**Kick-off: helium compressor unit for one cryopump**

Our coating-plant and wafer-tool customers run cryopumps that need clean, compressed helium around the clock. We need a compressor unit that feeds one pump in a closed loop and powers the pump's expander motor. Plan for 400 units a year.

**Gas.** Supply 20 bar, return 8 bar, at least 1.7 g/s on 60 Hz. The pumps are filled to 14.5 bar at rest; we can't change that. Supply gas must stay below 50 °C and carry no oil that could freeze in the pump. Pump and lines are rated 28 bar and must never see more. A line may come off while the unit runs. Lost gas or overheating must stop the unit until someone resets it.

**Connections.** Size 8 self-sealing helium couplings, 1-20 UNEF: the supply line ends in a male half, the return line in a female half. Water lines have 1/4 in ISO 7241-B quick couplings. Mains is 208 V single-phase from a NEMA L6-20 outlet, 16 A at most in running. It must also run on 50 Hz, with less flow allowed. The expander motor takes two-phase 140 V, about 0.6 A, through a four-pin plug.

**Site.** Room 5 to 40 °C. House water is available: 4 to 27 °C, up to 10 bar, 5 l/min at most. The service bay is 550 wide, 650 deep and 600 mm high, fittings included and loose cords aside. The unit rolls in on its own wheels and weighs 105 kg at most with oil. Noise 80 dB(A) at most at 1 m. It ships upright by truck, with bumps of 4 g.

**Service.** Whatever cleans the gas must last 12,000 hours and be exchanged on site with hand tools, without cutting a tube.

**Shop.** We have sheet-metal, machining, welding, brazing and clean assembly in house. Regular suppliers do castings, forgings, extrusions, pressings, spinnings, mouldings, springs, heat treatment, grinding, plating, windings and circuit boards.

# The design

**1. What the brief turns into**

Helium at 8 bar and 300 K weighs 1.28 kg/m³, so 1.7 g/s is 1.33 l/s before losses. Compressing it 2.5:1 heats it far more than air: 300 K × 2.5^0.4 = 433 K, or 160 °C. Heat is therefore the first problem and oil the second, because the oil that cures the heat must not reach the pump. The pressure parts are designed for 24 bar, where the safety valves open.

**2. A rolling piston, not a reciprocating one**

A two-pole motor turns at about 3,400 rpm. A bore of 62, a roller of 49.9 and a height of 32 sweep (62² − 49.9²) × π/4 × 32 = 34 cm³ a turn, or 1.93 l/s. That is 2.5 g/s at 8 bar, which leaves room for leakage.

A single reciprocating piston for the same volume needs about 42 bore and 24.5 stroke. Its shaking force can't be cancelled by weights on the shaft alone. The roller's throw is only 6, and its unbalance turns with the shaft, so five brass plates on the rotor can balance it.

The ideal work is 30 J a turn, or 4.8 N m; with losses 5.7 is expected of a motor rated 6 N m, so its heating is to be tested. At 12 bar difference the roller carries 1.2 MPa × 49.9 × 32 = 1.9 kN. An oiled plain iron bearing on each side of the cylinder shares it. The lower, 22 across and 22 long, gets at least half, 950 / (22 × 22) = 2.0 MPa; its wear is to be tested.

**3. Discharge pressure in the capsule**

The shell could hold suction gas and see little more than the 14.5 bar fill. The motor would then heat the gas before compression, and injected oil would need a pump. With discharge gas in the shell, pressure alone drives oil from the sump through a cooler, a filter and a 0.8 orifice into the suction line. At 11 bar this gives 0.7 × 0.50 mm² × 50 m/s = 1.06 l/min. The oil carries off about 0.9 kW for a 29 K rise. The price is a 24 bar capsule.

The capsule stands on four rubber mounts. Shell, caps and foot are welded steel, so there is no shaft seal to leak helium.

**4. Water takes the heat**

In a 40 °C room, air leaves only 10 K between itself and the 50 °C gas limit, where water at 27 °C leaves 23 K. Removing 2.6 kW with a 20 K rise would take about 400 m³/h of air, plus a fan's noise. House water does it with 4.5 l/min and an 8.3 K rise. A constant-flow valve between the inlet's elbow and its quick coupling sets that flow; with the house valve alone, it could pass the 5 l/min allowed.

The water first runs through a copper coil round the capsule, then up through a stainless shell 95 across. In that shell a gas coil of 7.94 tube surrounds an oil coil of 6.35 tube. Gas runs down its coil against the water. The 6.14 bore of the jacket tube gives 2.5 m/s.

**5. Two stages against oil**

- A separator with a glass-fibre packing, 108 across and 190 long, merges the mist. Its oil returns through a filter and a 0.2 orifice.
- An adsorber with 2.6 l of charcoal takes the vapour.

Both use a shell of 148 outside diameter and 2.5 wall with the same dished head. The surge vessel, which damps the expander's pulses, is two such heads welded together. Six heads a unit make 2,400 a year from one spinning form.

**6. Fitting it under 600 mm**

The control box runs the full depth on one side, 102 wide, with its top 330 above the floor. A separator standing on the floor would need another circle of 153, which the box, capsule, cooler, adsorber and surge vessel leave no room for. It therefore lies above the box, hung from a 3 mm partition. The adsorber stands in a corner by the connection panel, where its own outlet is the supply coupling.

**7. Exchanging the adsorber**

Bolted flanges would open the loop to air. Instead, the adsorber joins the separator line by a self-sealing coupling. Its foot has L-shaped slots on two studs. With the cover off and the couplings and two nuts undone, it slides 9 off the inner coupling, then 21 back out of the panel's oval hole, and lifts away.

**8. When something goes wrong**

- A relief valve joins supply to return at 13 bar difference, for a line off or a stopped expander.
- A solenoid valve, open at rest, equalises both sides at a stop.
- Switches at 110 °C on hot gas, 50 °C on cooled gas and below 1.5 bar on the return line drop the run relay and latch the alarm.
- Safety valves at 24 bar stand on capsule and separator.

The expander gets 140 V from a transformer. A resistor and capacitor make its second phase, and a selector adds 2 µF for 50 Hz.

**9. Making it at 400 a year**

- Chassis, cover, partition and box: laser or punch and brake; 3 mm for the chassis, 1.5 mm for the cover. Flanges give stiffness without frames.
- Vessels: sawn 304 tube and spun heads, welded. Heads lap the shell by 6, which locates them.
- Capsule: bored drawn tube, pressed top, spun bottom. Its seats are ground after the nearby welds.
- Pump: iron castings, turned, ground and honed; a nitrided 42CrMo4 shaft, a 100Cr6 roller and an M2 vane.
- Motor: laser-cut laminations, which need no stamping die at this volume.
- Pipework: mostly copper on the capsule side, 304 on the frame side.
- Terminal cover: moulded in flame-retardant PBT.
- Bought: couplings, valves, filters, gauge, switches, castors, hoses and electrical units.

**10. Order of assembly**

1. Weld and coat the chassis; fit castors.
2. Wire the control box, slide it in, then fix the partition.
3. Set in the brazed return line with surge vessel and bypass valves.
4. Slip the water coil over the shell, shrink the stator in, clamp and weld the pump, weld the bottom in, plug in the motor leads and weld the top on.
5. Add accumulator, the water coil's wrap, cooler, oil lines and mounts; bring the capsule in from the side and bolt it down.
6. Hang the separator and braze its joints.
7. Fit gauge, water fittings and hoses; proof test, evacuate, fill oil and charge.
8. Fit the baked adsorber, then the box lid and cover.

**11. Check against the brief**

- **Supply 20, return 8 bar: missed by estimate.** Most of the gas volume lies on the high side, so a 14.5 bar fill is expected to settle near 17.5 and 6.5 bar. To be tested. The return side needs about 2.3 times its gas volume, (5.5 / 6.5) / (3 / 8), so the surge vessel must grow; its place and mass have to be worked out.
- **1.7 g/s:** to be tested. At 6.5 bar the pump sweeps 2.0 g/s, so it needs 85% volumetric efficiency.
- **Below 50 °C:** the switch opens only at 50, which is too late, so one set lower must replace it; 35 to 40 °C is expected with water at 27 °C, to be tested.
- **Oil-free gas, 12,000 hours:** to be tested.
- **28 bar limit:** met; both safety valves open at 24, and the usual 10% more at full flow makes 26.4. Hoop stress in the cylindrical walls peaks in the heads' skirts, 2.4 × 74.2 / 2.5 = 71 MPa, where 304 yields at 205. The capsule's flat bottom, 5 thick, is loaded harder: as a clamped plate without its foot it sees 0.75 × 2.4 × (52.3 / 5)² = 197 MPa of S355's 355. It and the ports need the proof test.
- **Line off in running:** relief valve provided, to be tested.
- **Stop and reset:** missed. The latched chain stops the unit for lost gas and hot helium, but a power cut clears the latch as well as a person does. A hot motor sets no latch at all: the bimetal protector on its winding closes again as it cools. The latch must outlast a power cut and also trip when the protector opens; it then needs a reset button, since switching off will no longer clear it. How the control board senses the open protector, its new circuit and the button's place and wires have to be worked out.
- **Connections:** met by a female supply and a male return half, size 8, 1-20 UNEF, by 1/4 in ISO 7241-B on the water and by an L6-20P. The expander's plug has four contacts; their pattern must be asked of the buyer, and its second phase tested.
- **16 A:** about 14 A expected, to be tested. 50 Hz running likewise.
- **Water:** met; the constant-flow valve passes 4.5 l/min within 10%, so 4.95 at most. It needs 1.5 bar across it; the house pressure that the whole water path needs is to be tested. At 10 bar the cooler's shell sees 23 MPa, and its flat end plates about 0.75 × 1 × (45.5 / 5)² = 62 MPa, both well under 304's yield.
- **Room 5 to 40 °C:** to be tested. Drain the water before shipping, or it may freeze.
- **Bay:** open until the larger surge vessel has its place; as drawn, 480 wide over screw heads, 574 deep over fittings, 512 high.
- **Mass:** 90.8 kg as drawn, which leaves 14.2 kg for enlarging the surge vessel; it rolls on four castors rated 70 kg each.
- **Noise:** to be tested; the rubber mounts serve it, but the cover has louvres.
- **4 g bumps:** to be tested, and only with foam blocks round the capsule. It has no top stay, so the cooled-gas and suction tubes take its sway. The foot is estimated at 125 MPa for 5 g.
- **Exchange with hand tools:** met for the adsorber, with a screwdriver for the cover, spanners for the rest and no cut tube. Missed for the separator's packing, which is welded in: the separator must come off at couplings, unless the buyer accepts a packing for life; that answer isn't in yet.
- **400 a year:** the processes suit it; not costed.

I have yet to put the larger surge vessel, the new latch, the lower-set gas switch, the foam blocks and, unless the buyer accepts a packing for life, the separator's couplings into the model below; all must be in it before release.

design.py (build123d, millimetres) builds the pieces and their assembly, and ends with product, the parts list, where each made piece names the folder of its shop programs. Its other words: bodies: what moves as one, the first standing still; joins: how the copies of a body hold; joints: a tree, each at 0 in the pose drawn; after: joints that move first; holds_by: the pair that keeps a setting, or hand, or load; stops: copies that meet at the end of a range; followers: pushed along until they touch; springs: their two ends; cables: drawn only; order: each copy with the way it comes from, and how far; show: about six seconds of the product at work; gas: the working gas of a hot-air engine; along: threaded on before the wire is fixed; yearly: how many are made in a year; spec: the ratings, loads, sizes and flows of such a product; drives: what moves each axis; tools: tool points with their payload; harnesses: wires and cables with their ends, holds and runs, cut to length; fills: oil, gas, sand, potting or vacuum in a vessel, not drawn; tolerances: datums, sizes and fits that matter, by piece. Part 1 of 7:

FILE: design.py
"""Water-cooled helium compressor for a cryopump, with a rolling-piston capsule."""

from math import atan2, ceil, cos, degrees, hypot, radians, sin, sqrt, tan

from build123d import *


X, Y, Z = Vector(1, 0, 0), Vector(0, 1, 0), Vector(0, 0, 1)
SIDES = (-1, 1)
CUT, UPWARD = Mode.SUBTRACT, (Align.CENTER, Align.CENTER, Align.MIN)


def polar(r, angle, z=0):
    return Vector(r * cos(radians(angle)), r * sin(radians(angle)), z)


# Cabinet. Heights count from the floor.
WIDTH, DEPTH, HEIGHT, DECK = 473, 531, 512, 74
COVER_T, RIM, RIM_RETURN = 1.5, 25, 12
CHASSIS_T, CHASSIS_R, FLANGE, COVER_PLAY, CORNER_GAP = 3, 2, 15, 0.4, 0.2
HALF_W, PANEL_Y, PANEL_TOP = WIDTH / 2 - COVER_T, 252.5, 510
FLOOR, INNER_Y = DECK + CHASSIS_T, PANEL_Y - CHASSIS_T
LOUVRE_L, LOUVRE_W, LOUVRE_H, LOUVRE_Y = 80, 12, 3.5, 132
LOUVRE_ZS = [first + 30 * k for first in (120, 268) for k in range(3)]
COVER_SCREW_YS, COVER_SCREW_Z, COVER_HOLE = (-203, 0, 203), 82.5, 5
TRANSIT_NUTS = [(203 * i, 214 * j) for i in SIDES for j in SIDES]
OVERLAY_T = 0.5
LEGEND_X, LEGEND_TOP = (-73, 92.5), 327
FASCIA_W, FASCIA_Z, FASCIA_DEPTH, FASCIA_T = 416, (335, 484), 9, 1.5
FASCIA_STUDS = [(-180, 423), (0, 361), (180, 423)]

# Castors: place of the swivel, and the way each wheel trails
CASTORS = [(175 * i, 158 * j) for j in SIDES for i in SIDES]
CASTOR_ANGLES = (105, 228, 300, 250)
CASTOR_HOLES = [(21 * i, 21 * j) for i in SIDES for j in SIDES]
CASTOR_STUDS = [(x + u, y + v) for x, y in CASTORS for u, v in CASTOR_HOLES]
CASTOR_PLATE_T, WHEEL_D, WHEEL_W, TRAIL = 2.5, 54, 19, 24

# Ports and controls: x, z
SUPPLY_Z, SUPPLY_HOLE = 377, (57, 47)
RETURN_X, RETURN_Z = 39, 163
WATER_X, WATER_ZS, WATER_ANGLES = -44, (198, 99), (162, 7)
COUPLING_D, COUPLING_PITCH, FEMALE_L, MALE_L, COUPLED = 25.4, 1.27, 54, 44, 8  # size 8 self-sealing, 1-20 UNEF
STEM_Z, STEM_BORE, FACE_SEAL, FACE_SEAL_SEAT = 26, 19, (22.5, 19.2, 1.5), (23, 1.2)
BRAZE_NECK, BRAZE_HEX, COUPLING_BORE = (17, 4), (24, 7), 10
# Each coupling's valve body screws onto a tail with a 7/8-20 UNEF thread and an O-ring, which its bore squeezes by 22%
TAIL_RELIEF, TAIL_THREAD, TAIL_GROOVE, TAIL_SEAT_D, TAIL_RING = (20.4, 2), (22.2, 6), (17.2, 2.4), 20, (17, 1.8)
TAIL = [TAIL_RELIEF, TAIL_THREAD, (TAIL_SEAT_D - 0.1, 1), TAIL_GROOVE, (TAIL_SEAT_D - 0.1, 1.6)]
TAIL_THREAD_END, TAIL_GROOVE_Z, TAIL_L = (sum(length for _, length in TAIL[:k]) for k in (2, 3, 5))
BODY_Z = BRAZE_NECK[1] + BRAZE_HEX[1]
NPT_38, NPT_PITCH, G_14, G_14_PITCH = 17.1, 1.411, 13.16, 1.337
BULKHEAD_D, BULKHEAD_L, ELBOW_REACH, ELBOW_MOUTH, FLOW_VALVE_L = 20, 19, 15, 15, 34
GAUGE_Z, GAUGE_D, GAUGE_PCD, CHARGE_Z, CHARGE_D = 281, 65, 76, 187, 14
DIAL_H, BEZEL_H, WINDOW = 5, 9, (63, 1.5)
GAUGE_SCREWS = [polar(GAUGE_PCD / 2, 90 + 120 * k) for k in range(3)]
CORD_AT, CORD_D, CORD_HOLE = (114.5, 299.5), 11, 19
MAINS_PLUG_D, MAINS_PLUG_L, PLUG_FACE_L = 40, 58, 6
CORD_CLAMP = ((-MAINS_PLUG_D, MAINS_PLUG_D), (CORD_D / 2, MAINS_PLUG_D), (0, 22))
EXPANDER_AT, EXPANDER_D, EXPANDER_HOLE = (131, 315.5), 6.5, 11
REMOTE_AT, STATUS_AT, CONTACT_PITCH = (144, 295.5), (175, 302), 6.35
FUSE_AT, FUSE_HOLE = (146, 245.5), 12.7
SELECTORS, SELECTOR_SLOT, SELECTOR_EARS, SELECTOR_THROW = [(146, 208.5), (146, 183)], (12.5, 7), 28.5, 5
FRONT_X, BREAKER_Z, METER_Z, LAMP_Z = 155, 275, 205, 160  # operator's controls
BREAKER_SCREWS = [(9.5 * i, 26 * j) for i in SIDES for j in SIDES]
BREAKER_SLOT, METER_CUTOUT, LAMP_XS, LAMP_D = (30, 27), (37, 24), (-20, 0, 20), 8

# Partition, and its port plate behind the connection panel
PARTITION_X, PARTITION_T, PARTITION_TOP, PARTITION_END, PARTITION_FLANGE, PARTITION_FOOT = 89, 3, 352, 160, 21, (440, 30)
PORT_PLATE_X, PORT_PLATE_Y, PORT_PLATE_TOP = -62, PARTITION_T - INNER_Y, 216
PORT_STUDS = [(0, 125), (77, 312)]
PARTITION_SCREWS = [(77, y) for y in (-174, 0, 174)]
BRACES, BRACE_D = [(y, 310) for y in (26, 138)], 7.1  # standoffs that tie its top to the control box
PARTITION_CLIP, CLIP_TILT = Vector(77, PARTITION_END, 329), 12  # second clip of the motor cable

# Tubes: outside diameter, wall, bend radius
STEEL_12, STEEL_38, STEEL_14, STEEL_316, STEEL_18 = (12.7, 1.2, 25.4), (9.53, 0.9, 19), (6.35, 0.9, 13), (4.76, 0.7, 10), (3.18, 0.7, 8)
COPPER_58, COPPER_12, COPPER_38, COPPER_516, COPPER_14 = (16, 1.5, 32), (12.7, 1.5, 25.4), (9.53, 0.7, 19.5), (7.94, 0.9, 16), (6.35, 0.8, 13)
OUTLET_TUBE, PROCESS_TUBE = (*STEEL_12[:2], 38), (STEEL_38[0], 1.6)
ELBOW_516, ELBOW_14 = (8, 6, 13), (6.4, 5, 11)  # socket; its bottom and its mouth, from the corner
SOCKET_58, SOCKET_12, SOCKET_38, SOCKET_516, SOCKET_14, SOCKET_18 = 16.1, 12.8, 9.6, 8.05, 6.45, 3.3  # drilled with a brazing gap round their tubes
FERRULE_12, FERRULE_38, FERRULE_14, FERRULE_316 = 22.9, 16.8, 15.2, 13.7  # how deep a tube enters a twin-ferrule fitting
HOSE_D, HOSE_BORE, HOSE_R = 15, 8, 40
BARB_L, BARB_BORE, BARB_CREST, BARB_PITCH, BARB_COLLAR = 18, 6.2, 9, 5, 3
FIT_UP = 0.2  # gap on each side between unmachined pieces that are welded together

# Capsule
CAPSULE = Vector(-89, 31, 0)
SHELL_D, SHELL_T, SHELL_Z, SHELL_LEAD = 140, 3.5, (120, 359), 0.5
SHELL_BORE = SHELL_D - 2 * SHELL_T
LAND_D, SHELL_RELIEF, CAP_SEAT_D, CAP_D, PLUG_WELD_D = 131, (133.6, 3), 135, 134.6, 6  # shoulders for pump, stator and caps
CAP_T, TOP_CAP_Z, BOTTOM_CAP_Z, SEAT_Z, SEAT_SLOPE = 5, (353, 420), (103, 128), 416, 45
TOP_CAP = (CAP_D, TOP_CAP_Z[1] - TOP_CAP_Z[0], 300, 18)  # across, high, crown radius, knuckle radius
BOTTOM_CAP, SEAT_H = (CAP_D, BOTTOM_CAP_Z[1] - BOTTOM_CAP_Z[0], 15, CAP_T), SEAT_Z - TOP_CAP_Z[0]
TERMINAL_SEAT_R, PROCESS_SEAT_AT = 25, (12, 4)
FOOT_Z, MOUNT_R, MOUNT_ANGLES, MOUNT_NECK, MOUNT_TOP = 100, 98.5, (25, 115, 205, 295), 18, 108
FOOT_T, FOOT_W, FOOT_BLEND, FOOT_RIM, FOOT_R, FOOT_HOLE = BOTTOM_CAP_Z[0] - FOOT_Z, 40, 50, 12, 7, 60
SLEEVE_D, SLEEVE_L = 12, MOUNT_TOP - FLOOR
MOUNTS = [CAPSULE + polar(MOUNT_R, a) for a in MOUNT_ANGLES]
TERMINAL_AT, TERMINAL_ANGLE, TERMINAL_D, PROCESS_AT, PROCESS_Z = polar(34, 238), 288, 28, polar(37, 19), (408, 441)
LIFTING_AT, LIFTING_D, LIFTING_Z, LIFTING_NECK, LIFTING_HEAD = polar(34, 173), 8, (411, 467), (6, 3), 3
ADAPTER_L, ADAPTER_THREAD_L, SAFETY_THREAD_L, VALVE_WASHER = 21, 10, 9, (17, 13.5, 1.5)
HOOD_H, HOOD_R, HOOD_T, HOOD_DRAFT, PIN_R, PIN_ANGLES = 26, 24.5, 2, 3, 7.8, (60, 180, 300)
GLASS_D, GLASS_BEAD, PIN_D, PIN_BEAD, TERMINAL_PINS = 23, (24, 3), 3.2, (4, 3), [polar(PIN_R, a) for a in PIN_ANGLES]
TERMINAL_HOLE, SKIRT_D, PIN_INSIDE, PIN_OUTSIDE, TAB_LAP = 28.3, 34, 16, 6, 1.5
CLUSTER_SIZE, CLUSTER_TAIL, CLUSTER_TOP, CLUSTER_ANGLE = (30, 24, 11), 17, -8, 240
HOOD_SIDE, HOOD_TAPER = 48, 12
GASKET_T, GASKET_R, GASKET_SIDE, GASKET_HOLE, GASKET_CROWN_R = 1.5, 25, 51, 43.9, 49
FENCE_HALF, FENCE_T, HOOK_Z, HOOK_REACH = 21, 1.5, 6.5, 1.5
TONGUE, TONGUE_Y, GRIP_AT, GRIP_LOOP = (42, 15), -5, Vector(35, -5.5), Vector(0, 12, 6)  # where the motor cable is gripped under the cover
CLIP_W, CLIP_T, CLIP_GRIP, CLIP_BOW, CLIP_FREE = 8, 0.5, 0.15, 1.5, 4  # its bends are made 4 degrees further than they sit
SUMP_ANGLE, SUMP_Z, SUMP_R, SUMP_ELBOW_Y, OIL_LINE_Z = 187, 132.5, 95, 75, 96

# Pump, in a frame whose x lies along the vane
VANE_ANGLE, SUCTION_LAG, DISCHARGE_LEAD = 24, 25, -16
BORE, ROLLER_D, CYLINDER_H, CYLINDER_Z = 62, 50, 32, 137
THROW, CYLINDER_TOP, PUMP_Z = (BORE - ROLLER_D) / 2, CYLINDER_Z + CYLINDER_H, CYLINDER_Z + CYLINDER_H / 2
JOURNAL_D, ECCENTRIC_D, ECCENTRIC_H, PLAY, SHRINK, EDGE = 22, 36, CYLINDER_H - 0.2, 0.04, 0.04, 0.5
JOURNAL_PLAY, ROLLER_GAP = 0.03, 0.04  # with the play of journals and eccentric taken up, the roller clears the bore by 0.01
CYLINDER_D, CYLINDER_WAIST, DRAFT, CAST_STOCK = SHELL_BORE - 0.1, 112, 1.5, 2.5
LOBE_ANGLES, LOBE_WIDTHS, CARRIER_SCREW_R = (12, 132, 252), (54, 20, 20), 60
CARRIER_SCREWS = [polar(CARRIER_SCREW_R, a) for a in LOBE_ANGLES]
CARRIER_D, CARRIER_T, CARRIER_WAIST = SHELL_BORE - 0.4, 8, 122
SUCTION_D, SUCTION_SEAT_R, SUCTION_SEAT_D = 13, 54, 16
INTAKE_R, INTAKE_NOSE, INTAKE_BODY, INTAKE_LEAD, INTAKE_SOCKET = 55, (SUCTION_SEAT_D + 0.05, 11.5), (19.85, 20.5), (15.4, 2), 18
INTAKE_L, SUCTION_COLLAR, SUCTION_COLLAR_R = INTAKE_NOSE[1] + INTAKE_BODY[1], (24, 20, 17), 67
VANE_T, VANE_L, VANE_CROWN, VANE_NOTCH, SLOT_END_R, SLOT_END_D = 5, 26, 0.6, (12, 4), 57, 8
SPRING_D, SPRING_WIRE, SPRING_HOLE_D, SPRING_HOLE_R, SPRING_ZS = 11, 0.9, 11.5, 40, [CYLINDER_H / 2 + 7 * s for s in SIDES]
BEARING_D, BEARING_T, HUB_D, HUB_TIP_D, HUB_FILLET, UPPER_L, LOWER_L = 108, 10, 36, 32, 3, 55, 22
OIL_GROOVE_W, OIL_GROOVE_R = 3, 11.6
PUMP_BOLT_R, PUMP_BOLT_HOLE, DOWEL, DOWEL_SLIP = 47.5, 6.6, (4, 16), 4.02
PUMP_BOLTS, DOWELS = [polar(PUMP_BOLT_R, 50 + 72 * k) for k in range(5)], [polar(PUMP_BOLT_R, a) for a in (86, 230)]
PORT_AT, PORT_D, VALVE_FLOOR, VALVE_POCKET_W, VALVE_SEAT_Z, VALVE_SEAT_D = polar(30, DISCHARGE_LEAD), 8, 5.5, 15, 6, 10
REED_L, REED_T, REED_ANGLE, REED_KNEE, REED_SWING, RETAINER_T, RETAINER_R = 26, 0.4, -121, 15, 11, 2.5, 100
REED_ROOT = PORT_AT + polar(REED_L, REED_ANGLE)
MUFFLER_BORE, MUFFLER_H, MUFFLER_T, MUFFLER_R, MUFFLER_MOUTH = 76, 18, 1.2, 2.5, 37

# Two-pole induction motor. At 208 V its yoke carries 1.3 T at 60 Hz and 1.6 T at 50 Hz, its rotor teeth 1.45 and 1.75 T
STACK_Z, STACK_H, ROTOR_D, ROTOR_BORE, AIR_GAP, STATOR_FLATS = 229, 120, 66, 20, 0.5, 128
SLOTS, SLOT, SLOT_MOUTH = 24, [(35, -2.5), (48.5, -4.2), (48.5, 4.2), (35, 2.5)], 2.4
END_TURNS, LINER_T, LINER_R, LINER_CUFF = 26, 0.25, 0.5, 3
BARRIER_R, BARRIER_H, PHASE_GAP = 42.5, END_TURNS - LINER_CUFF, 3
MAIN_HEAD, AUXILIARY_HEAD, MAIN_SLOTS = (BARRIER_R + LINER_T, 57.5), (34.5, BARRIER_R), 16  # inner and outer radius of each phase's end turns
BARS, BAR_D, BAR_R, RING_D, RING_T, RING_BORE, RPM = 19, 5, 29.5, ROTOR_D - 0.2, 6, 38, 3400
BAR_HEAD, BAR_UPSET = (5.4, RING_T), (BAR_D + 0.1, 12)  # under each head, a bar fills its hole in the core
PROTECTOR_R, PROTECTOR_ANGLE, PROTECTOR, LEAD_RING_R, LEAD_RING_Z = 50.5, 0, (14, 24, 9), 49, 399

# Crankshaft, with heights from the cylinder's underside
SHAFT_FOOT, SHAFT_NECK, SHAFT_SHOULDER = -LOWER_L - 1, (51, 68), STACK_Z - CYLINDER_Z
SHAFT_TOP, UNDERCUT, UNDERCUT_W, UNDERCUT_R = SHAFT_SHOULDER + STACK_H, 0.4, 2, 1
OIL_BORE, OIL_BORE_L, OIL_HOLE_D, OIL_HOLE_ZS = 9.8, 114, 3, (-8, CYLINDER_H / 2, 38, 60, 89)  # the top hole vents gas above the bearing
LIGHTENERS = [(polar(17.5, 180 + 16 * s), 6) for s in SIDES]
PICKUP_D, PICKUP_COLLAR, PICKUP_L, PICKUP_MOUTH, PICKUP_BORE, PICKUP_SEAT, PADDLE_L, PADDLE_T = 14, 2.5, 6, 5, 8.5, (10, 7), 40, 0.3
# Roller and eccentric are 2,700 g mm out of balance: four plates below the rotor and one above cancel force and couple.
WEIGHT_D, WEIGHT_T, LOWER_WEIGHTS, WEIGHT_PIN_D, WEIGHT_PINS = 64.5, 6, 4, 3, [polar(22.5, 60 * s) for s in SIDES]
RING_PINS, BRAZE_PLAY = [at * s for at in WEIGHT_PINS for s in SIDES], 0.1
SLINGER_D, SLINGER_T, SLINGER_SPACER, SLINGER_THREAD_L = 62, 1.5, (14, 7, 17), 13

# Suction accumulator
SUCTION_ANGLE, ACCUMULATOR_OFF = VANE_ANGLE + SUCTION_LAG, 120
ACCUMULATOR = CAPSULE + polar(ACCUMULATOR_OFF, SUCTION_ANGLE)
ACCUMULATOR_D, ACCUMULATOR_T, ACCUMULATOR_Z = 74, 2, (240, 350)
ACCUMULATOR_CAP = (ACCUMULATOR_D, 28, 58, 18, ACCUMULATOR_T)  # across, high, crown radius, knuckle radius, wall
TEE_D, TEE_Z, TEE_GAS_Z, NECK_Z = 19, (406, 443), 430, (372, 405)
TEE_L, TEE_SPIGOT, TEE_BORE, TEE_ROOF, TEE_SOCKET, TEE_OIL_BORE = TEE_Z[1] - TEE_Z[0], (COPPER_58[0], 10), 8, 8, 4, 4.5
TEE_BORE_OFF, TEE_GAS_SEAT, TEE_GAS_BORE = 2, 1.5, 7.5  # the bore stands aside, to leave the gas tube a full socket
STAY_Z, STAY_T, BAFFLE_Z, STANDPIPE_TOP, BLEED_Z, BLEED_D = 341, 3, 340, 328, 222, 6
MESH_D, MESH_RIM, MESH_H, MESH_T = 69, 3.5, 14, 0.5
CLIP_STUD_Z, CLIP_LOOP = 327, Vector(0, 13, 6)
BOND_Z, BOND_AT = 250, (180, 185)  # earth lead from the box's wall to the accumulator

# Ports of the capsule: suction, oil and three plug welds in its shell; discharge, safety valve, terminal and lifting stud in its top
SHELL_PORTS = [(SUCTION_ANGLE, PUMP_Z, SUCTION_COLLAR[0] + 0.25), (SUMP_ANGLE, SUMP_Z, SOCKET_14),
               *[(VANE_ANGLE + a + 60, CYLINDER_Z - CARRIER_T / 2, PLUG_WELD_D) for a in LOBE_ANGLES]]
TOP_PORTS = [(Vector(), SOCKET_12), (PROCESS_AT, SOCKET_38), (TERMINAL_AT, TERMINAL_HOLE), (LIFTING_AT, LIFTING_D + 0.1)]

# Water jacket
JACKET_R, JACKET_Z, JACKET_START, JACKET_SWEEP, JACKET_LEAD = 74, (171, 331), 30, 12 * 360 - 33, 28
JACKET_TAIL, JACKET_REACH, JACKET_DROP = 31, 34, 28
WRAP_R, WRAP_T, WRAP_Z, WRAP_GAP = 77.8, 0.8, (176, 326), 12
BAND_ZS, BAND_ANGLE = (319, 255, 183), 171

# Cooler
COOLER_ANGLE, COOLER_OFF = 124, 138.5
COOLER = CAPSULE + polar(COOLER_OFF, COOLER_ANGLE)
COOLER_D, COOLER_T, COOLER_Z, COOLER_PLATE_T = 95, 2, (127, 423), 5
COOLER_L = COOLER_Z[1] - COOLER_Z[0] - 2
GAS_COIL_R, GAS_COIL_Z, GAS_TURNS, GAS_COIL_OFF = 32, (210, 398), 14, 2  # off centre, to leave room for its riser
# The oil coil lies on the core, inside the gas coil: 4.5 m and 23 W/K, which take 0.9 kW from the injected oil
OIL_COIL_R, OIL_COIL_Z, OIL_SWEEP, OIL_LEADS, OIL_COIL_ANGLE = 22.25, (148, 408), 33 * 360 - 190, (16, 34), 258
COIL_STAY_D, COIL_STAY_Z, COIL_STAY_ANGLES = 2.5, (204, 402), (60, 180, 300)
COIL_STAY_R = (OIL_COIL_R + COPPER_14[0] / 2 + GAS_COIL_R - COPPER_516[0] / 2) / 2
GAS_PORT_R, GAS_PORT_ANGLES, GAS_COLLAR = 38.8, (258, 78), (12, SOCKET_38, 8)
GAS_LEADS = [sqrt((GAS_PORT_R - s * GAS_COIL_OFF) ** 2 - GAS_COIL_R**2) for s in SIDES]
GAS_LAGS = [degrees(atan2(lead, GAS_COIL_R)) for lead in GAS_LEADS]
COILS = COOLER + polar(GAS_COIL_OFF, GAS_PORT_ANGLES[0])
GAS_COIL_AT, GAS_COIL_ANGLE = COILS + Z * GAS_COIL_Z[0], GAS_PORT_ANGLES[1] + GAS_LAGS[0]
DISPLACER, DISPLACER_PLUG_Z, WEEP_D = (38, 1.5, 278), 18, 2.5  # across, wall, long
DISPLACER_PORT_D, DISPLACER_PORTS = 6, [(polar(DISPLACER[0] / 2, 60 * k + 30, 8), polar(1, 60 * k + 30)) for k in range(6)]
LAP, BOSS_D, BOSS_H, BOSS_SPIGOT, HOSE_ELBOW_H = 8, 19, 12, 17, 14
STRAP_T, STRAP_W, STRAP_HALF, STRAP_SPREAD, STRAP_VEE, STRAP_ZS = 2.5, 16, 36, 47, 16, (142, 348)
STUD_COLLAR, STUD_COLLAR_D, STUD_L, STUD_NECK = 2, 12, 13, (4.6, 2)
FILTER_ANGLE, FILTER_OFF, FILTER_D, FILTER_Z, FILTER_CLAMP_Z = 9, 75, 42, (321, 392), 348
FILTER, FILTER_INLET_L = COOLER + polar(FILTER_OFF, FILTER_ANGLE), 20
# The injected oil is metered by the gasket of a face seal 1/4 (9/16-18) on the filter's outlet: 1.06 l/min at 11 bar
ORIFICE_Z, ORIFICE = FILTER_Z[1] + 24, (11.9, 0.8, 0.7)
GLAND_D, GLAND_PITCH, GLAND_BORE, GLAND_BEAD, GLAND_HEAD, GLAND_NECK_D, GLAND_L = 14.29, 1.411, 4.6, (7.85, 0.4), (12.2, 4.8), 8.9, 15.2
GLAND_Z, GLAND_NUT, GLAND_MOUTH, GLAND_MALE_L = ORIFICE_Z + ORIFICE[2], (19.05, 20.6), 12.7, 15.7
BAND_T, BAND_PITCH = 0.7, 3.6

# Vessels share one shell size and one head
VESSEL_D, VESSEL_T, HEAD_L, HEAD_LAP, CROWN_R, KNUCKLE_R = 148, 2.5, 64, 6, 120, 36
HEAD_D, VESSEL_BORE = VESSEL_D + 2 * (VESSEL_T + FIT_UP), VESSEL_D - 2 * VESSEL_T
HEAD = (HEAD_D, HEAD_L, CROWN_R, KNUCKLE_R, VESSEL_T)
SEAM_GAP, DISC_T = 210, 2
ADSORBER, ADSORBER_SEAM = Vector(-139, -137, 0), 142
ADSORBER_STUDS, ADSORBER_FOOT_T, ADSORBER_FOOT_HALF, RIB_T, RIB_H = [Vector(-26, -77 * s) for s in SIDES], 5, 85, 3, 54
ADSORBER_SLIDE, ADSORBER_DRAW, FOOT_SLOT = COUPLED + 1, 21, 7  # its ways off the inlet coupling and out of the panel
ADSORBER_INLET, ADSORBER_INLET_Z, PLUG_ANGLE, PLUG_Z = Vector(-72, -219, 0), 118, -51, 364
FELT_T, BED_D = 25, VESSEL_BORE - 0.8
SUPPLY_STUB, PLUG_SPIGOT, PLUG_HEAD = (68, 87), (8, 3), (11, 9)
SEPARATOR_X, SEPARATOR_Z, SEPARATOR_SEAM = 154.5, 430, -60
INLET_Y, INLET_Z, SAFETY_Z, DRAIN_Y, DRAIN_Z = 170, 398, 469, -72, 342
INLET_BOSS_D, INLET_BOSS_L, INLET_BORE = 16, 24, 8
SPOUT_KNEE_X, SPOUT_Y, SPOUT_HOLE, BAFFLE_NOTCH, BAFFLE_Y = 114, (195, 135), 9.8, 16, SEPARATOR_SEAM + SEAM_GAP + HEAD_LAP + 3
VALVE_HEX, VALVE_NECK, VALVE_BORE, VALVE_CORE, VALVE_THREAD_L = (19, 19), (11, 19), 6, (11.8, 14), 11.5
OUTLET_STUB, OUTLET_STUB_L, OUTLET_STUB_Y = (10.2, 1.2), 32, SEPARATOR_SEAM - HEAD_L + 6
DRAIN_BOSS_D, DRAIN_SPIGOT, DRAIN_BORE, DRAIN_PORT, DRAIN_SEAT = 16, (8, 2), 4, SEPARATOR_Z - HEAD_D / 2 - DRAIN_Z, 3
DRAIN_BOSS_L = DRAIN_PORT + 6
CORE_D, PACKING_D, ELEMENT_L = 44, 108, 190
CORE, CAGE = (CORE_D, 1.5, 4, 12), (PACKING_D + 3, 1.5, 8, 16)  # across, wall, holes in a row, their diameter
SURGE, SURGE_PORT = Vector(RETURN_X / 2, -146, RETURN_Z), RETURN_X / 2
RETURN_HEX, RETURN_WASHER, RETURN_NUT_H, RETURN_THREAD_L, RETURN_NOSE = (32, 20), (38, 25.8, 1.5), 4, 17, (22, 4)
RETURN_GRIP, RETURN_BOSS_Y = CHASSIS_T + OVERLAY_T, RETURN_HEX[1] - INNER_Y
RETURN_NECK, RETURN_SPIGOT_L, RETURN_BACK = (25, SURGE.Y - HEAD_D / 2 - RETURN_BOSS_Y), 5, -RETURN_GRIP - RETURN_HEX[1]
SADDLE_BOLT = Vector(SURGE.X, -42)
FLOOR_STUDS = [ADSORBER + at for at in ADSORBER_STUDS]

# Ports of the heads: a point of the axis inside, the way out, the diameter
ADSORBER_TOP_PORTS = [(Z * (z - ADSORBER_SEAM - SEAM_GAP), way, d) for z, way, d in ((SUPPLY_Z, -Y, SOCKET_12), (PLUG_Z, polar(1, PLUG_ANGLE), PLUG_SPIGOT[0] + 0.1))]
ADSORBER_BOTTOM_PORTS = [(Z * (ADSORBER_SEAM - ADSORBER_INLET_Z), -X, SOCKET_12)]
SEPARATOR_INLET_PORTS = [(Vector(0, SEPARATOR_Z - z, INLET_Y - SEPARATOR_SEAM - SEAM_GAP), -X, d) for z, d in ((INLET_Z, INLET_BOSS_D + 0.1), (SAFETY_Z, VALVE_NECK[0] + 0.1))]
SEPARATOR_OUTLET_PORTS = [(Z * (HEAD_L - HEAD_D / 2), Z, OUTLET_STUB[0] + 0.1), (Z * (SEPARATOR_SEAM - DRAIN_Y), -Y, DRAIN_SPIGOT[0] + 0.1)]
SURGE_PORTS = [(Z * SURGE_PORT, -X, SOCKET_12)]

# Pipework
OUTLET_Y, COUPLING_X = ADSORBER_INLET.Y, 44
TUBE_TIE_YS, YOKE_SCREWS, YOKE_FACE, YOKE_BRACKET_T = (6, -55), [(-42, 0), (-24, 0)], 28, 1.5
BYPASS_X, RELIEF_Z, SOLENOID_Z, RELIEF_Y, SOLENOID_Y = 79, 332, 285, (-80, -12), (-135, -55)
RISER_Y, RISER_TOP, MANIFOLD_Z, MANIFOLD_D, CHARGE_PORT_Z = 6, 411, (255, 350), 19, 305
OIL_PORT_Z, OIL_PORT_WAY = 270, polar(1, 105)  # below the solenoid's port, whose gas flows up the riser at a stop
MANIFOLD_L, MANIFOLD_BORE, MANIFOLD_SEAT, MANIFOLD_PILOT = MANIFOLD_Z[1] - MANIFOLD_Z[0], 8, 4.5, 4.5
MANIFOLD_PORTS = [*[(Z * (z - MANIFOLD_Z[0]), way, SOCKET_14, MANIFOLD_PILOT) for z, way in ((RELIEF_Z, -Y), (SOLENOID_Z, -Y), (CHARGE_PORT_Z, Y))],
                  (Z * (OIL_PORT_Z - MANIFOLD_Z[0]), OIL_PORT_WAY, SOCKET_18, 2)]
CHECK, CHECK_SEAT, CHECK_REACH, LINK_Z = Vector(66, 76, 360), 17, 36, 105
PRESSURE_PORT, PRESSURE_WAY, SWITCH_STUB_L, PRESSURE_SWITCH_L = Vector(CHECK.X, CHECK.Y, 275), polar(1, 98), 26, 42
GAUGE_LINE_X, STUB_L, SOCKET, TUBE_COUPLING_L, RELIEF_L = 64, 20, 8, 22, RELIEF_Y[1] - RELIEF_Y[0]
TUBE_NUT_L, TUBE_NUT_D, TUBE_NUT_PITCH = 14, 11.11, 1.27  # 7/16-20 UNF
DROP_JOINT, DROP_GAP = Vector(BYPASS_X, OUTLET_Y, SEPARATOR_Z - 5 - STUB_L), 1  # a coupling slides over the gap
STRAINER, STRAINER_SCREW_Z, STRAINER_EARS, BRACKET_X = Vector(57.5, 45, 427), 444, 40, 70
STRAINER_OUTLET = Vector(-7.5, 0, -15)  # floor of its socket
YOKE_BRACKET_SCREWS = [(y, SOLENOID_Z - 20) for y in (-120, -136)]
HANGER_Y, HANGER_BOLT_YS, HANGER_BOLT_Z, HANGER_T = (-38, 130), (36, 108), 342, 3
PAD_W, PAD_T, PAD_YS, PAD_ANGLES = 52, 2.5, [STRAINER.Y + 53.5 * s for s in SIDES], (203, 290)
PAD_R, GUSSET_YS = VESSEL_D / 2 + PAD_T, [STRAINER.Y + 40 * s for s in SIDES]

# Control box
BOX_X, BOX_TOP, BOX_T, LID_T, FACE_Y = (95, 197), 330, 2, 1.5, -255
WALL_X = BOX_X[0] + BOX_T
BOX_SCREWS, LID_SCREW_YS, LID_SCREW_Z = [(125, 215 * s) for s in SIDES], (-170, 0, 170), 96
# Units on the box's wall: y, z and the pitch of their two studs
STRIP_AT, CONTACTOR_AT, RELAY_AT = (-150, 278, 78), (80, 278, 76), (165, 283, 60)
EXPANDER_TRANSFORMER_AT, CONTROL_TRANSFORMER_AT = (-108, 130, 110), (0, 135, 74)
RESISTOR_AT, RESISTOR_SPAN, PHASE_CAPACITOR_AT, FUSE_BLOCK_AT = (-208, 176, 35), 37, (-210, 109, 62), (203, 121, 62)
EARTH_STUDS, BOARD_AT, BOARD_SIZE, BOARD_R, BOARD_T, STANDOFF_L = [(-190, 228), (-112, 316)], (-35, 280), (90, 80), 2, 1.6, 10
BOARD_HOLES = [(40 * i, 35 * j) for i in SIDES for j in SIDES]
EARTH_NUT_H, RING_TERMINAL_T, LOCK_T, LOCK_M6_T, LOCK_M8_T, WASHER_T, CLINCH_HOLE = 3.2, 1, 0.5, 0.7, 0.8, 2, 5.4
SHELF_Y, SHELF_L, SHELF_Z, SHELF_STUDS, CAPACITORS = 105, 110, 104, [(45 * s, -14) for s in SIDES], [(50, 26), (50, -26)]
MOTOR_ENTRY, MOTOR_CABLE_D, MOTOR_HOLE, LEDGE_Y = Vector(181, 205, BOX_TOP - LID_T), 10, 16, 192
SENSOR_ENTRY, SENSOR_CUTOUT = (210, 240), 12
# Tie mounts. Mains wires run along the middle of the wall, and signals along its top.
MAINS_TRUNK_Z, SIGNAL_TRUNK_Z, TIE_MOUNT_H = 222, 317, 4.5
WALL_TIES = [*[(y, MAINS_TRUNK_Z, 0) for y in (-85, 25, 125)], (-140, 205, 0), *[(y, SIGNAL_TRUNK_Z, 0) for y in (60, 175)], (232, 280, 90), (232, 205, 90)]
FACE_TIES = [(182, 255), (182, 215)]

# Terminals of the electrical units, each in its own frame
POLE_PITCH, POLE_H, STRIP_W, TAG_L = 11, 8, 22, 8
POLES = [POLE_PITCH * (k - 2.5) for k in range(6)]
LINE_TAGS, LOAD_TAGS = ([(x, y, 40) for y in (-12, -6, 6, 12)] for x in (22, -22))  # two to a pole
COIL_TAGS = [(6 * s, 15, 58) for s in SIDES]
RELAY_TAGS = [(-9, -22, 12), (0, -22, 12), (9, -22, 12), (9, -22, 28)]  # terminals 1, 2 and the double 5
BREAKER_TAGS = [(9.5 * s, y, -46) for y in (22, -22) for s in SIDES]
CAPACITOR_D, CAPACITOR_H = 45, 94
RUN_TAGS, START_TAGS = ([(7 * s, y, CAPACITOR_H) for y in ys for s in SIDES] for ys in ((-10, -3, 12), (0,)))
PHASE_TAGS, RESISTOR_TAGS = [(9 * k, 0, 25) for k in (-1, 0, 1)], [(8 * s, 0, 24) for s in SIDES]
RESISTOR_POT = ((-30, 30), (-9, 9), (5, 24))
PRIMARY_TAGS = [(x, 15, z) for x in (-18, -6, 6, 18) for z in (9, 25)]  # in and out of each fuse
EXPANDER_CORE, CONTROL_CORE = (96, 45), (60, 30)  # EI lamination and stack
EXPANDER_TAGS, CONTROL_TAGS = ([(x, stack / 2 + wide / 6, z) for z in (wide / 4 + 2, wide * 7 / 12 + 2) for x in (-5, 5)] for wide, stack in (EXPANDER_CORE, CONTROL_CORE))
FUSE_TAGS, METER_TAGS, LAMP_PINS = [(0, 3 * s, -38) for s in SIDES], [(6 * s, 0, -34) for s in SIDES], [(2 * s, 0, -20) for s in SIDES]
SELECTOR_PINS, SENSOR_PINS = [(5 * k, 0, -11) for k in (-1, 0, 1)], [(2.1 * i, 2.1 * j, -12) for i in SIDES for j in SIDES]
REMOTE_PINS, STATUS_PINS = ([(CONTACT_PITCH * (i - (columns - 1) / 2), CONTACT_PITCH * ((rows - 1) / 2 - j), -22) for i in range(columns) for j in range(rows)]
                            for columns, rows in ((1, 3), (2, 4)))
PRESSURE_TAGS = [(0, 4 * s, PRESSURE_SWITCH_L) for s in SIDES]
SWITCH_TAGS, SOLENOID_LEADS, PIN_L = [(14, 3.5 * s, 0) for s in SIDES], [(-55, s, 50) for s in SIDES], 4


def aim(at, along, across=None):
    """A place whose z lies along a direction."""
    return Plane(at, x_dir=across, z_dir=along).location


def rod(at, along, d, length, mode=Mode.ADD):
    with Locations(aim(at, along)):
        Cylinder(d / 2, length, align=UPWARD, mode=mode)


def drill(at, along, d, depth):
    rod(at, along, d, depth, CUT)


def blind_hole(bottom, outward, d, depth, point=118):
    """A drilled hole with the point of its drill."""
    drill(bottom, outward, d, depth)
    with Locations(aim(bottom, -outward)):
        Cone(d / 2, 0, d / 2 / tan(radians(point / 2)), align=UPWARD, mode=CUT)


def hexagon(at, along, flats, length, mode=Mode.ADD):
    with BuildSketch(Plane(at, z_dir=along)) as outline:
        RegularPolygon(flats / 2, 6, major_radius=False)
    extrude(outline.sketch, length, mode=mode)


def block(xs, ys, zs, mode=Mode.ADD):
    with Locations((min(xs), min(ys), min(zs))):
        Box(abs(xs[1] - xs[0]), abs(ys[1] - ys[0]), abs(zs[1] - zs[0]), align=Align.MIN, mode=mode)


def chamfered_hexagon(flats, length):
    face, corner, edge = 0.48 * flats, 0.6 * flats, 0.07 * flats
    with BuildPart() as p:
        hexagon((0, 0, 0), Z, flats, length)
        turned((0, 0), (face, 0), (corner, edge), (corner, length - edge), (face, length), (0, length), mode=Mode.INTERSECT)
    return p.part


def nut_form(at, along, flats, length):
    form = chamfered_hexagon(flats, length)
    with Locations(aim(at, along)):
        add(form)


def steps(start, *rows):
    """Lengths one after the other along z: (diameter, length), or (across flats, length, hexagon or nut_form)."""
    for size, length, *form in rows:
        (form[0] if form else rod)((0, 0, start), Z, size, length)
        start += length


def end_edges(p):
    """The edges of a part's lowest and highest face."""
    levels = p.edges().group_by(Axis.Z)
    return levels[0] + levels[-1]


def turned(*points, mode=Mode.ADD):
    """An outline of (radius, z) revolved about z."""
    with BuildSketch(Plane.XZ) as outline:
        Polygon(*points, align=None)
    revolve(outline.sketch, Axis.Z, mode=mode)


def rounded_path(corners, radius):
    """Straights and bends of one radius through corner points."""
    corners = [Vector(c) for c in corners]
    edges, last = [], corners[0]
    for before, corner, after in zip(corners, corners[1:], corners[2:]):
        come, go = (corner - before).normalized(), (after - corner).normalized()
        setback = radius * tan(radians(come.get_angle(go)) / 2)
        start, end = corner - come * setback, corner + go * setback
        if (start - last).length > 1e-4:
            edges.append(Edge.make_line(last, start))
        edges.append(Edge.make_tangent_arc(start, come, end))
        last = end
    return [*edges, Edge.make_line(last, corners[-1])]


def folded(plane, corners, t, r):
    """The section of a folded sheet, from the corners of its middle line."""
    with BuildSketch(plane) as section:
        trace(rounded_path(corners, r + t / 2), t)
    return section.sketch


def tube_along(edges, d, wall):
    with BuildPart() as p:
        with BuildSketch(Plane(edges[0] @ 0, z_dir=edges[0] % 0)):
            Circle(d / 2)
            Circle(d / 2 - wall, mode=CUT)
        sweep(path=Wire(edges))
    return p.part


def bent_tube(corners, size):
    """A bent tube with its origin at its first end."""
    return tube_along(rounded_path([Vector(c) - Vector(corners[0]) for c in corners], size[2]), *size[:2])


def coiled_tube(radius, rise, angle, legs, size):
    """A right-handed coil about z from +x, with a straight leg at each end."""
    halves, ease = round(angle / 180), 10
    part = (angle - 2 * ease) / halves
    arc = Edge.make_helix(rise * 360 / angle, rise * part / angle, radius)
    turns = [arc.moved(Location((0, 0, rise * (ease + k * part) / angle), (0, 0, ease + k * part))) for k in range(halves)]
    short, onward = radius * radians(ease), polar(1, angle + 90)
    first = Edge.make_line((radius, -legs[0], 0), (radius, -short, 0))
    last = Edge.make_line(polar(radius, angle, rise) + onward * short, polar(radius, angle, rise) + onward * legs[1])
    ramp_in = Edge.make_spline([first @ 1, turns[0] @ 0], [Y, turns[0] % 0])
    ramp_out = Edge.make_spline([turns[-1] @ 1, last @ 0], [turns[-1] % 1, onward])
    return tube_along([first, ramp_in, *turns, ramp_out, last], *size[:2])


def coil_corners(centre, start, radius, rise, angle, leads):
    """The corners of the elbows at a coil's lower and upper end, each with the way back to the coil."""
    ends = zip((start, start + angle), (0, rise), (90, -90), leads)
    return [(centre + polar(radius, a, z) - polar(lead, a + back), polar(1, a + back)) for a, z, back, lead in ends]


def hose(run):
    """Water hose from the root of one barb to the root of another."""
    return bent_tube(run, (HOSE_D, (HOSE_D - HOSE_BORE) / 2, HOSE_R))


def barb(root, way):
    """A hose tail with three ridges."""
    rod(root, way, HOSE_BORE, BARB_L)
    with Locations(*[aim(root + way * (BARB_L - k * BARB_PITCH), way) for k in (1, 2, 3)]):
        Cone(BARB_CREST / 2, HOSE_BORE / 2, BARB_PITCH, align=UPWARD)
    drill(root, way, BARB_BORE, BARB_L)


def sleeve(d, bore, length):
    with BuildPart() as p:
        with BuildSketch():
            Circle(d / 2)
            Circle(bore / 2, mode=CUT)
        extrude(amount=length)
    return p.part


def cup(d, height, corner, t):
    """A flat-topped cup, open at z = 0."""
    revolve(folded(Plane.XZ, [(d / 2 - t / 2, 0), (d / 2 - t / 2, height - t / 2), (0, height - t / 2)], t, corner - t), Axis.Z)


def dish_line(d, height, crown, knuckle, inset):
    """Skirt, knuckle and crown of a dished head, in radius and height."""
    hub = Vector(d / 2 - knuckle, height - crown + sqrt((crown - knuckle) ** 2 - (d / 2 - knuckle) ** 2))
    slant = (hub - Vector(0, height - crown)).normalized()
    skirt = Edge.make_line((d / 2 - inset, 0), (d / 2 - inset, hub.Y))
    turn = Edge.make_tangent_arc(skirt @ 1, Y, hub + slant * (knuckle - inset))
    return [skirt, turn, Edge.make_tangent_arc(turn @ 1, turn % 1, (0, height - inset))]


def dish(d, height, crown, knuckle, t):
    """A dished head with a straight skirt, open at z = 0."""
    with BuildSketch(Plane.XZ) as section:
        with BuildLine():
            for inset in (0, t):
                add(dish_line(d, height, crown, knuckle, inset))
            Line((d / 2, 0), (d / 2 - t, 0))
            Line((0, height), (0, height - t))
        make_face()
    revolve(section.sketch, Axis.Z)


# Tube runs, as the corners of their centre lines
GAS_IN, GAS_OUT = (COOLER + polar(GAS_PORT_R, a) for a in GAS_PORT_ANGLES)
LOOP_WAY, LOOP_Z, LOOP_TILT = (polar(1, -44) + Z * 0.05).normalized(), 456, 20
LOOP_OUT = CAPSULE + Z * LOOP_Z + LOOP_WAY * 92
LOOP_BACK = LOOP_OUT + polar(2 * COPPER_38[2], -134).rotate(Axis((0, 0, 0), -LOOP_WAY), LOOP_TILT)
SUMP_KNEE = CAPSULE + polar(SUMP_R, SUMP_ANGLE, SUMP_Z)
SUMP_ELBOW = Vector(SUMP_KNEE.X, SUMP_ELBOW_Y, SUMP_Z)
FEED_WAY = (ADSORBER - ADSORBER_INLET).normalized()
DISCHARGE_BEND_RUN = [CAPSULE + Z * 408, CAPSULE + Z * LOOP_Z, CAPSULE + Z * LOOP_Z + LOOP_WAY * 58]
DISCHARGE_RUN = [DISCHARGE_BEND_RUN[-1] - LOOP_WAY * LAP, LOOP_OUT, LOOP_BACK, LOOP_BACK - LOOP_WAY * 100, GAS_IN + Z * 462, GAS_IN + Z * COOLER_Z[1]]
COOLED_GAS_RUN = [GAS_OUT + Z * COOLER_Z[1], GAS_OUT + Z * 477, (-30, INLET_Y, INLET_Z), (0, INLET_Y, INLET_Z)]
STANDPIPE_RUN = [ACCUMULATOR + Z * STANDPIPE_TOP, ACCUMULATOR + Z * PUMP_Z, CAPSULE + polar(INTAKE_R + INTAKE_L - INTAKE_SOCKET, SUCTION_ANGLE, PUMP_Z)]
SUMP_STUB_RUN = [CAPSULE + polar(SHELL_BORE / 2 - 1, SUMP_ANGLE, SUMP_Z), SUMP_KNEE, SUMP_ELBOW - Y * ELBOW_14[1]]
INJECTION_RUN = [FILTER + Z * (GLAND_Z + GLAND_L), FILTER + Z * 458, ACCUMULATOR + Z * 458, ACCUMULATOR + Z * (TEE_Z[1] - 4)]
OUTLET_RUN = [(SEPARATOR_X, OUTLET_STUB_Y - OUTLET_STUB_L + LAP, SEPARATOR_Z), (SEPARATOR_X, OUTLET_Y, SEPARATOR_Z), (COUPLING_X - SOCKET, OUTLET_Y, SEPARATOR_Z)]
OUTLET_BRANCHES = [(Vector(x, OUTLET_Y, SEPARATOR_Z), way) for x, way in ((GAUGE_LINE_X, Y), (BYPASS_X, -Z))]
MALE_X = COUPLING_X - FEMALE_L + COUPLED - MALE_L
FEED_RUN = [(MALE_X + SOCKET, OUTLET_Y, SEPARATOR_Z), ADSORBER_INLET + Z * SEPARATOR_Z, ADSORBER_INLET + Z * ADSORBER_INLET_Z, ADSORBER - FEED_WAY * 55 + Z * ADSORBER_INLET_Z]
DRAIN_RUN = [(SEPARATOR_X - DRAIN_SEAT, DRAIN_Y, DRAIN_Z), (105, DRAIN_Y, DRAIN_Z), (STRAINER.X, DRAIN_Y, STRAINER.Z), STRAINER - Y * 5]
OIL_KNEE, OIL_PORT = STRAINER + STRAINER_OUTLET - X * 16, Vector(BYPASS_X, RISER_Y, OIL_PORT_Z)
OIL_DROP = OIL_PORT + OIL_PORT_WAY * 48
OIL_RETURN_RUN = [STRAINER + STRAINER_OUTLET, OIL_KNEE, OIL_KNEE - Z * 20, OIL_DROP + Z * 100, OIL_DROP, OIL_PORT + OIL_PORT_WAY * MANIFOLD_SEAT]
UNION_Y, UNION_L = OUTLET_Y + 5 + STUB_L - SOCKET, 24
TUBE_TIE_WAY = Vector(GAUGE_LINE_X - STRAINER.X, 0, SEPARATOR_Z - STRAINER.Z)
GAUGE_RUN = [(GAUGE_LINE_X, UNION_Y + UNION_L - FERRULE_316, SEPARATOR_Z), (GAUGE_LINE_X, 22, SEPARATOR_Z), (GAUGE_LINE_X, 22, 396), (GAUGE_LINE_X, 112, 396), (48, 180, GAUGE_Z), (0, 180, GAUGE_Z), (0, 214, GAUGE_Z)]
RISER_RUN = [(0, SURGE.Y + 68, RETURN_Z), (0, RISER_Y, RETURN_Z), (0, RISER_Y, RISER_TOP), (BYPASS_X, RISER_Y, RISER_TOP), (BYPASS_X, RISER_Y, MANIFOLD_Z[1] - SOCKET)]
LINK_RUN = [(BYPASS_X, RISER_Y, MANIFOLD_Z[0] + SOCKET), (BYPASS_X, RISER_Y, LINK_Z), (CHECK.X, CHECK.Y, LINK_Z), CHECK - Z * CHECK_SEAT]
SUCTION_RUN = [CHECK - X * (CHECK_REACH - FERRULE_38), (ACCUMULATOR.X, CHECK.Y, CHECK.Z), (ACCUMULATOR.X, CHECK.Y, TEE_GAS_Z), ACCUMULATOR + Vector(0, -TEE_GAS_SEAT, TEE_GAS_Z)]
SOLENOID_RUN = [(BYPASS_X, OUTLET_Y, RELIEF_Z - 6), (BYPASS_X, OUTLET_Y, SOLENOID_Z), (BYPASS_X, SOLENOID_Y[0] + FERRULE_14, SOLENOID_Z)]
CHARGE_RUN = [(BYPASS_X, RISER_Y + MANIFOLD_SEAT, CHARGE_PORT_Z), (BYPASS_X, 115, CHARGE_PORT_Z), (BYPASS_X, 115, CHARGE_Z), (0, 172, CHARGE_Z), (0, 199, CHARGE_Z)]
CHARGE_NUT_Y = CHARGE_RUN[-1][1] - FERRULE_14
DROP_RUN = [(BYPASS_X, OUTLET_Y, RELIEF_Z + 6), DROP_JOINT - Z * DROP_GAP]
RELIEF_IN_RUN = [(BYPASS_X, OUTLET_Y + 6, RELIEF_Z), (BYPASS_X, RELIEF_Y[0] + FERRULE_14, RELIEF_Z)]
RELIEF_OUT_RUN = [(BYPASS_X, RELIEF_Y[1] - FERRULE_14, RELIEF_Z), (BYPASS_X, RISER_Y - MANIFOLD_SEAT, RELIEF_Z)]
SOLENOID_OUT_RUN = [(BYPASS_X, SOLENOID_Y[1] - FERRULE_14, SOLENOID_Z), (BYPASS_X, RISER_Y - MANIFOLD_SEAT, SOLENOID_Z)]
INLET_BOSS_X, SAFETY_X = 70, 59
INLET_RUN = [(0, INLET_Y, INLET_Z), (INLET_BOSS_X + SOCKET, INLET_Y, INLET_Z)]
SPOUT_RUN = [(INLET_BOSS_X + INLET_BOSS_L - SOCKET, INLET_Y, INLET_Z), (SPOUT_KNEE_X, INLET_Y, INLET_Z), *[(SEPARATOR_X, y, SEPARATOR_Z) for y in SPOUT_Y]]

# Coils: radius, rise and sweep
JACKET_COIL = (JACKET_R, JACKET_Z[1] - JACKET_Z[0], JACKET_SWEEP)
GAS_COIL = (GAS_COIL_R, GAS_COIL_Z[1] - GAS_COIL_Z[0], 360 * GAS_TURNS + 180 - sum(GAS_LAGS))

OIL_COIL = (OIL_COIL_R, OIL_COIL_Z[1] - OIL_COIL_Z[0], OIL_SWEEP)
JACKET_LEGS, GAS_LEGS, OIL_LEGS = [JACKET_LEAD - ELBOW_516[1]] * 2, [lead - ELBOW_516[1] for lead in GAS_LEADS], [lead - ELBOW_14[1] for lead in OIL_LEADS]
JACKET_CORNERS = coil_corners(CAPSULE + Z * JACKET_Z[0], JACKET_START, *JACKET_COIL, [JACKET_LEAD] * 2)
GAS_CORNERS = coil_corners(GAS_COIL_AT, GAS_COIL_ANGLE, *GAS_COIL, GAS_LEADS)
OIL_CORNERS = coil_corners(COILS + Z * OIL_COIL_Z[0], OIL_COIL_ANGLE, *OIL_COIL, OIL_LEADS)
JACKET_WAYS = [polar(1, JACKET_START), polar(1, JACKET_START + JACKET_SWEEP)]
JACKET_KNEE = JACKET_CORNERS[1][0] + JACKET_WAYS[1] * JACKET_REACH
JACKET_INLET_RUN = [JACKET_CORNERS[1][0] + JACKET_WAYS[1] * ELBOW_516[1], JACKET_KNEE, JACKET_KNEE - Z * JACKET_DROP]
JACKET_OUTLET_RUN = [Vector(), Z * (JACKET_TAIL - ELBOW_516[1])]
GAS_RISER_RUN, GAS_STUB_RUN = ([at + Z * ELBOW_516[1], at + Z * (COOLER_Z[1] + LAP - at.Z)] for at, _ in GAS_CORNERS)
OIL_IN, OIL_OUT = (Vector(at.X, at.Y) for at, _ in OIL_CORNERS)
OIL_PORTS, OIL_JOINT_Z = [OIL_IN - COOLER, OIL_OUT - COOLER], COOLER_Z[0] - LAP
OIL_STUB_RUN, OIL_RISER_RUN = ([at - Z * ELBOW_14[1], at + Z * (OIL_JOINT_Z - at.Z)] for at, _ in OIL_CORNERS)
SUMP_RUN = [SUMP_ELBOW - Z * ELBOW_14[1], SUMP_ELBOW + Z * (OIL_LINE_Z - SUMP_Z), OIL_IN + Z * OIL_LINE_Z, OIL_IN + Z * OIL_JOINT_Z]
COOLED_OIL_RUN = [OIL_OUT + Z * OIL_JOINT_Z, OIL_OUT + Z * OIL_LINE_Z, FILTER + Z * OIL_LINE_Z, FILTER + Z * (FILTER_Z[0] - FILTER_INLET_L + FERRULE_14)]

# Water hoses
BOTTOM_ELBOW_WAY, TOP_ELBOW_WAY, BARB_ROOT, BULKHEAD_IN = polar(1, 8), polar(1, -12), 10, 14
HOSE_ENDS = [  # root of each barb, and the way it points
    (Vector(WATER_X, BULKHEAD_IN - PANEL_Y - OVERLAY_T, WATER_ZS[0]), Y),
    (JACKET_INLET_RUN[-1] - Z * BARB_COLLAR, -Z),
    (JACKET_CORNERS[0][0] + JACKET_WAYS[0] * (JACKET_TAIL + BARB_COLLAR), JACKET_WAYS[0]),
    (COOLER + BOTTOM_ELBOW_WAY * BARB_ROOT + Z * (COOLER_Z[0] - BOSS_H - HOSE_ELBOW_H), BOTTOM_ELBOW_WAY),
    (COOLER + TOP_ELBOW_WAY * BARB_ROOT + Z * (COOLER_Z[1] + BOSS_H + HOSE_ELBOW_H), TOP_ELBOW_WAY),
    (Vector(WATER_X, BULKHEAD_IN - PANEL_Y - OVERLAY_T, WATER_ZS[1]), Y),
]
BARBS, HOSE_TRIM = [root for root, _ in HOSE_ENDS], 10
SUPPLY_HOSE_RUN = [BARBS[0], (WATER_X, -200, WATER_ZS[0]), (-52, -128, 205), (-35, -64, 211), (24, -12, 216), BARBS[1] - Z * 66, BARBS[1]]
LINK_HOSE_RUN = [BARBS[2], BARBS[2] + JACKET_WAYS[0] * 60, (48, 138, 102), (-85, 142, 101), BARBS[3] + BOTTOM_ELBOW_WAY * 30, BARBS[3]]
DRAIN_HOSE_RUN = [BARBS[4], BARBS[4] + TOP_ELBOW_WAY * 66, (-58, 144, 385), (-55, 152, 190), (-35, 188, 88), (54, 168, 86), (48, 45, 86), (12, -14, 86), (-14, -56, 86),
                  (WATER_X, -170, WATER_ZS[1]), BARBS[5]]
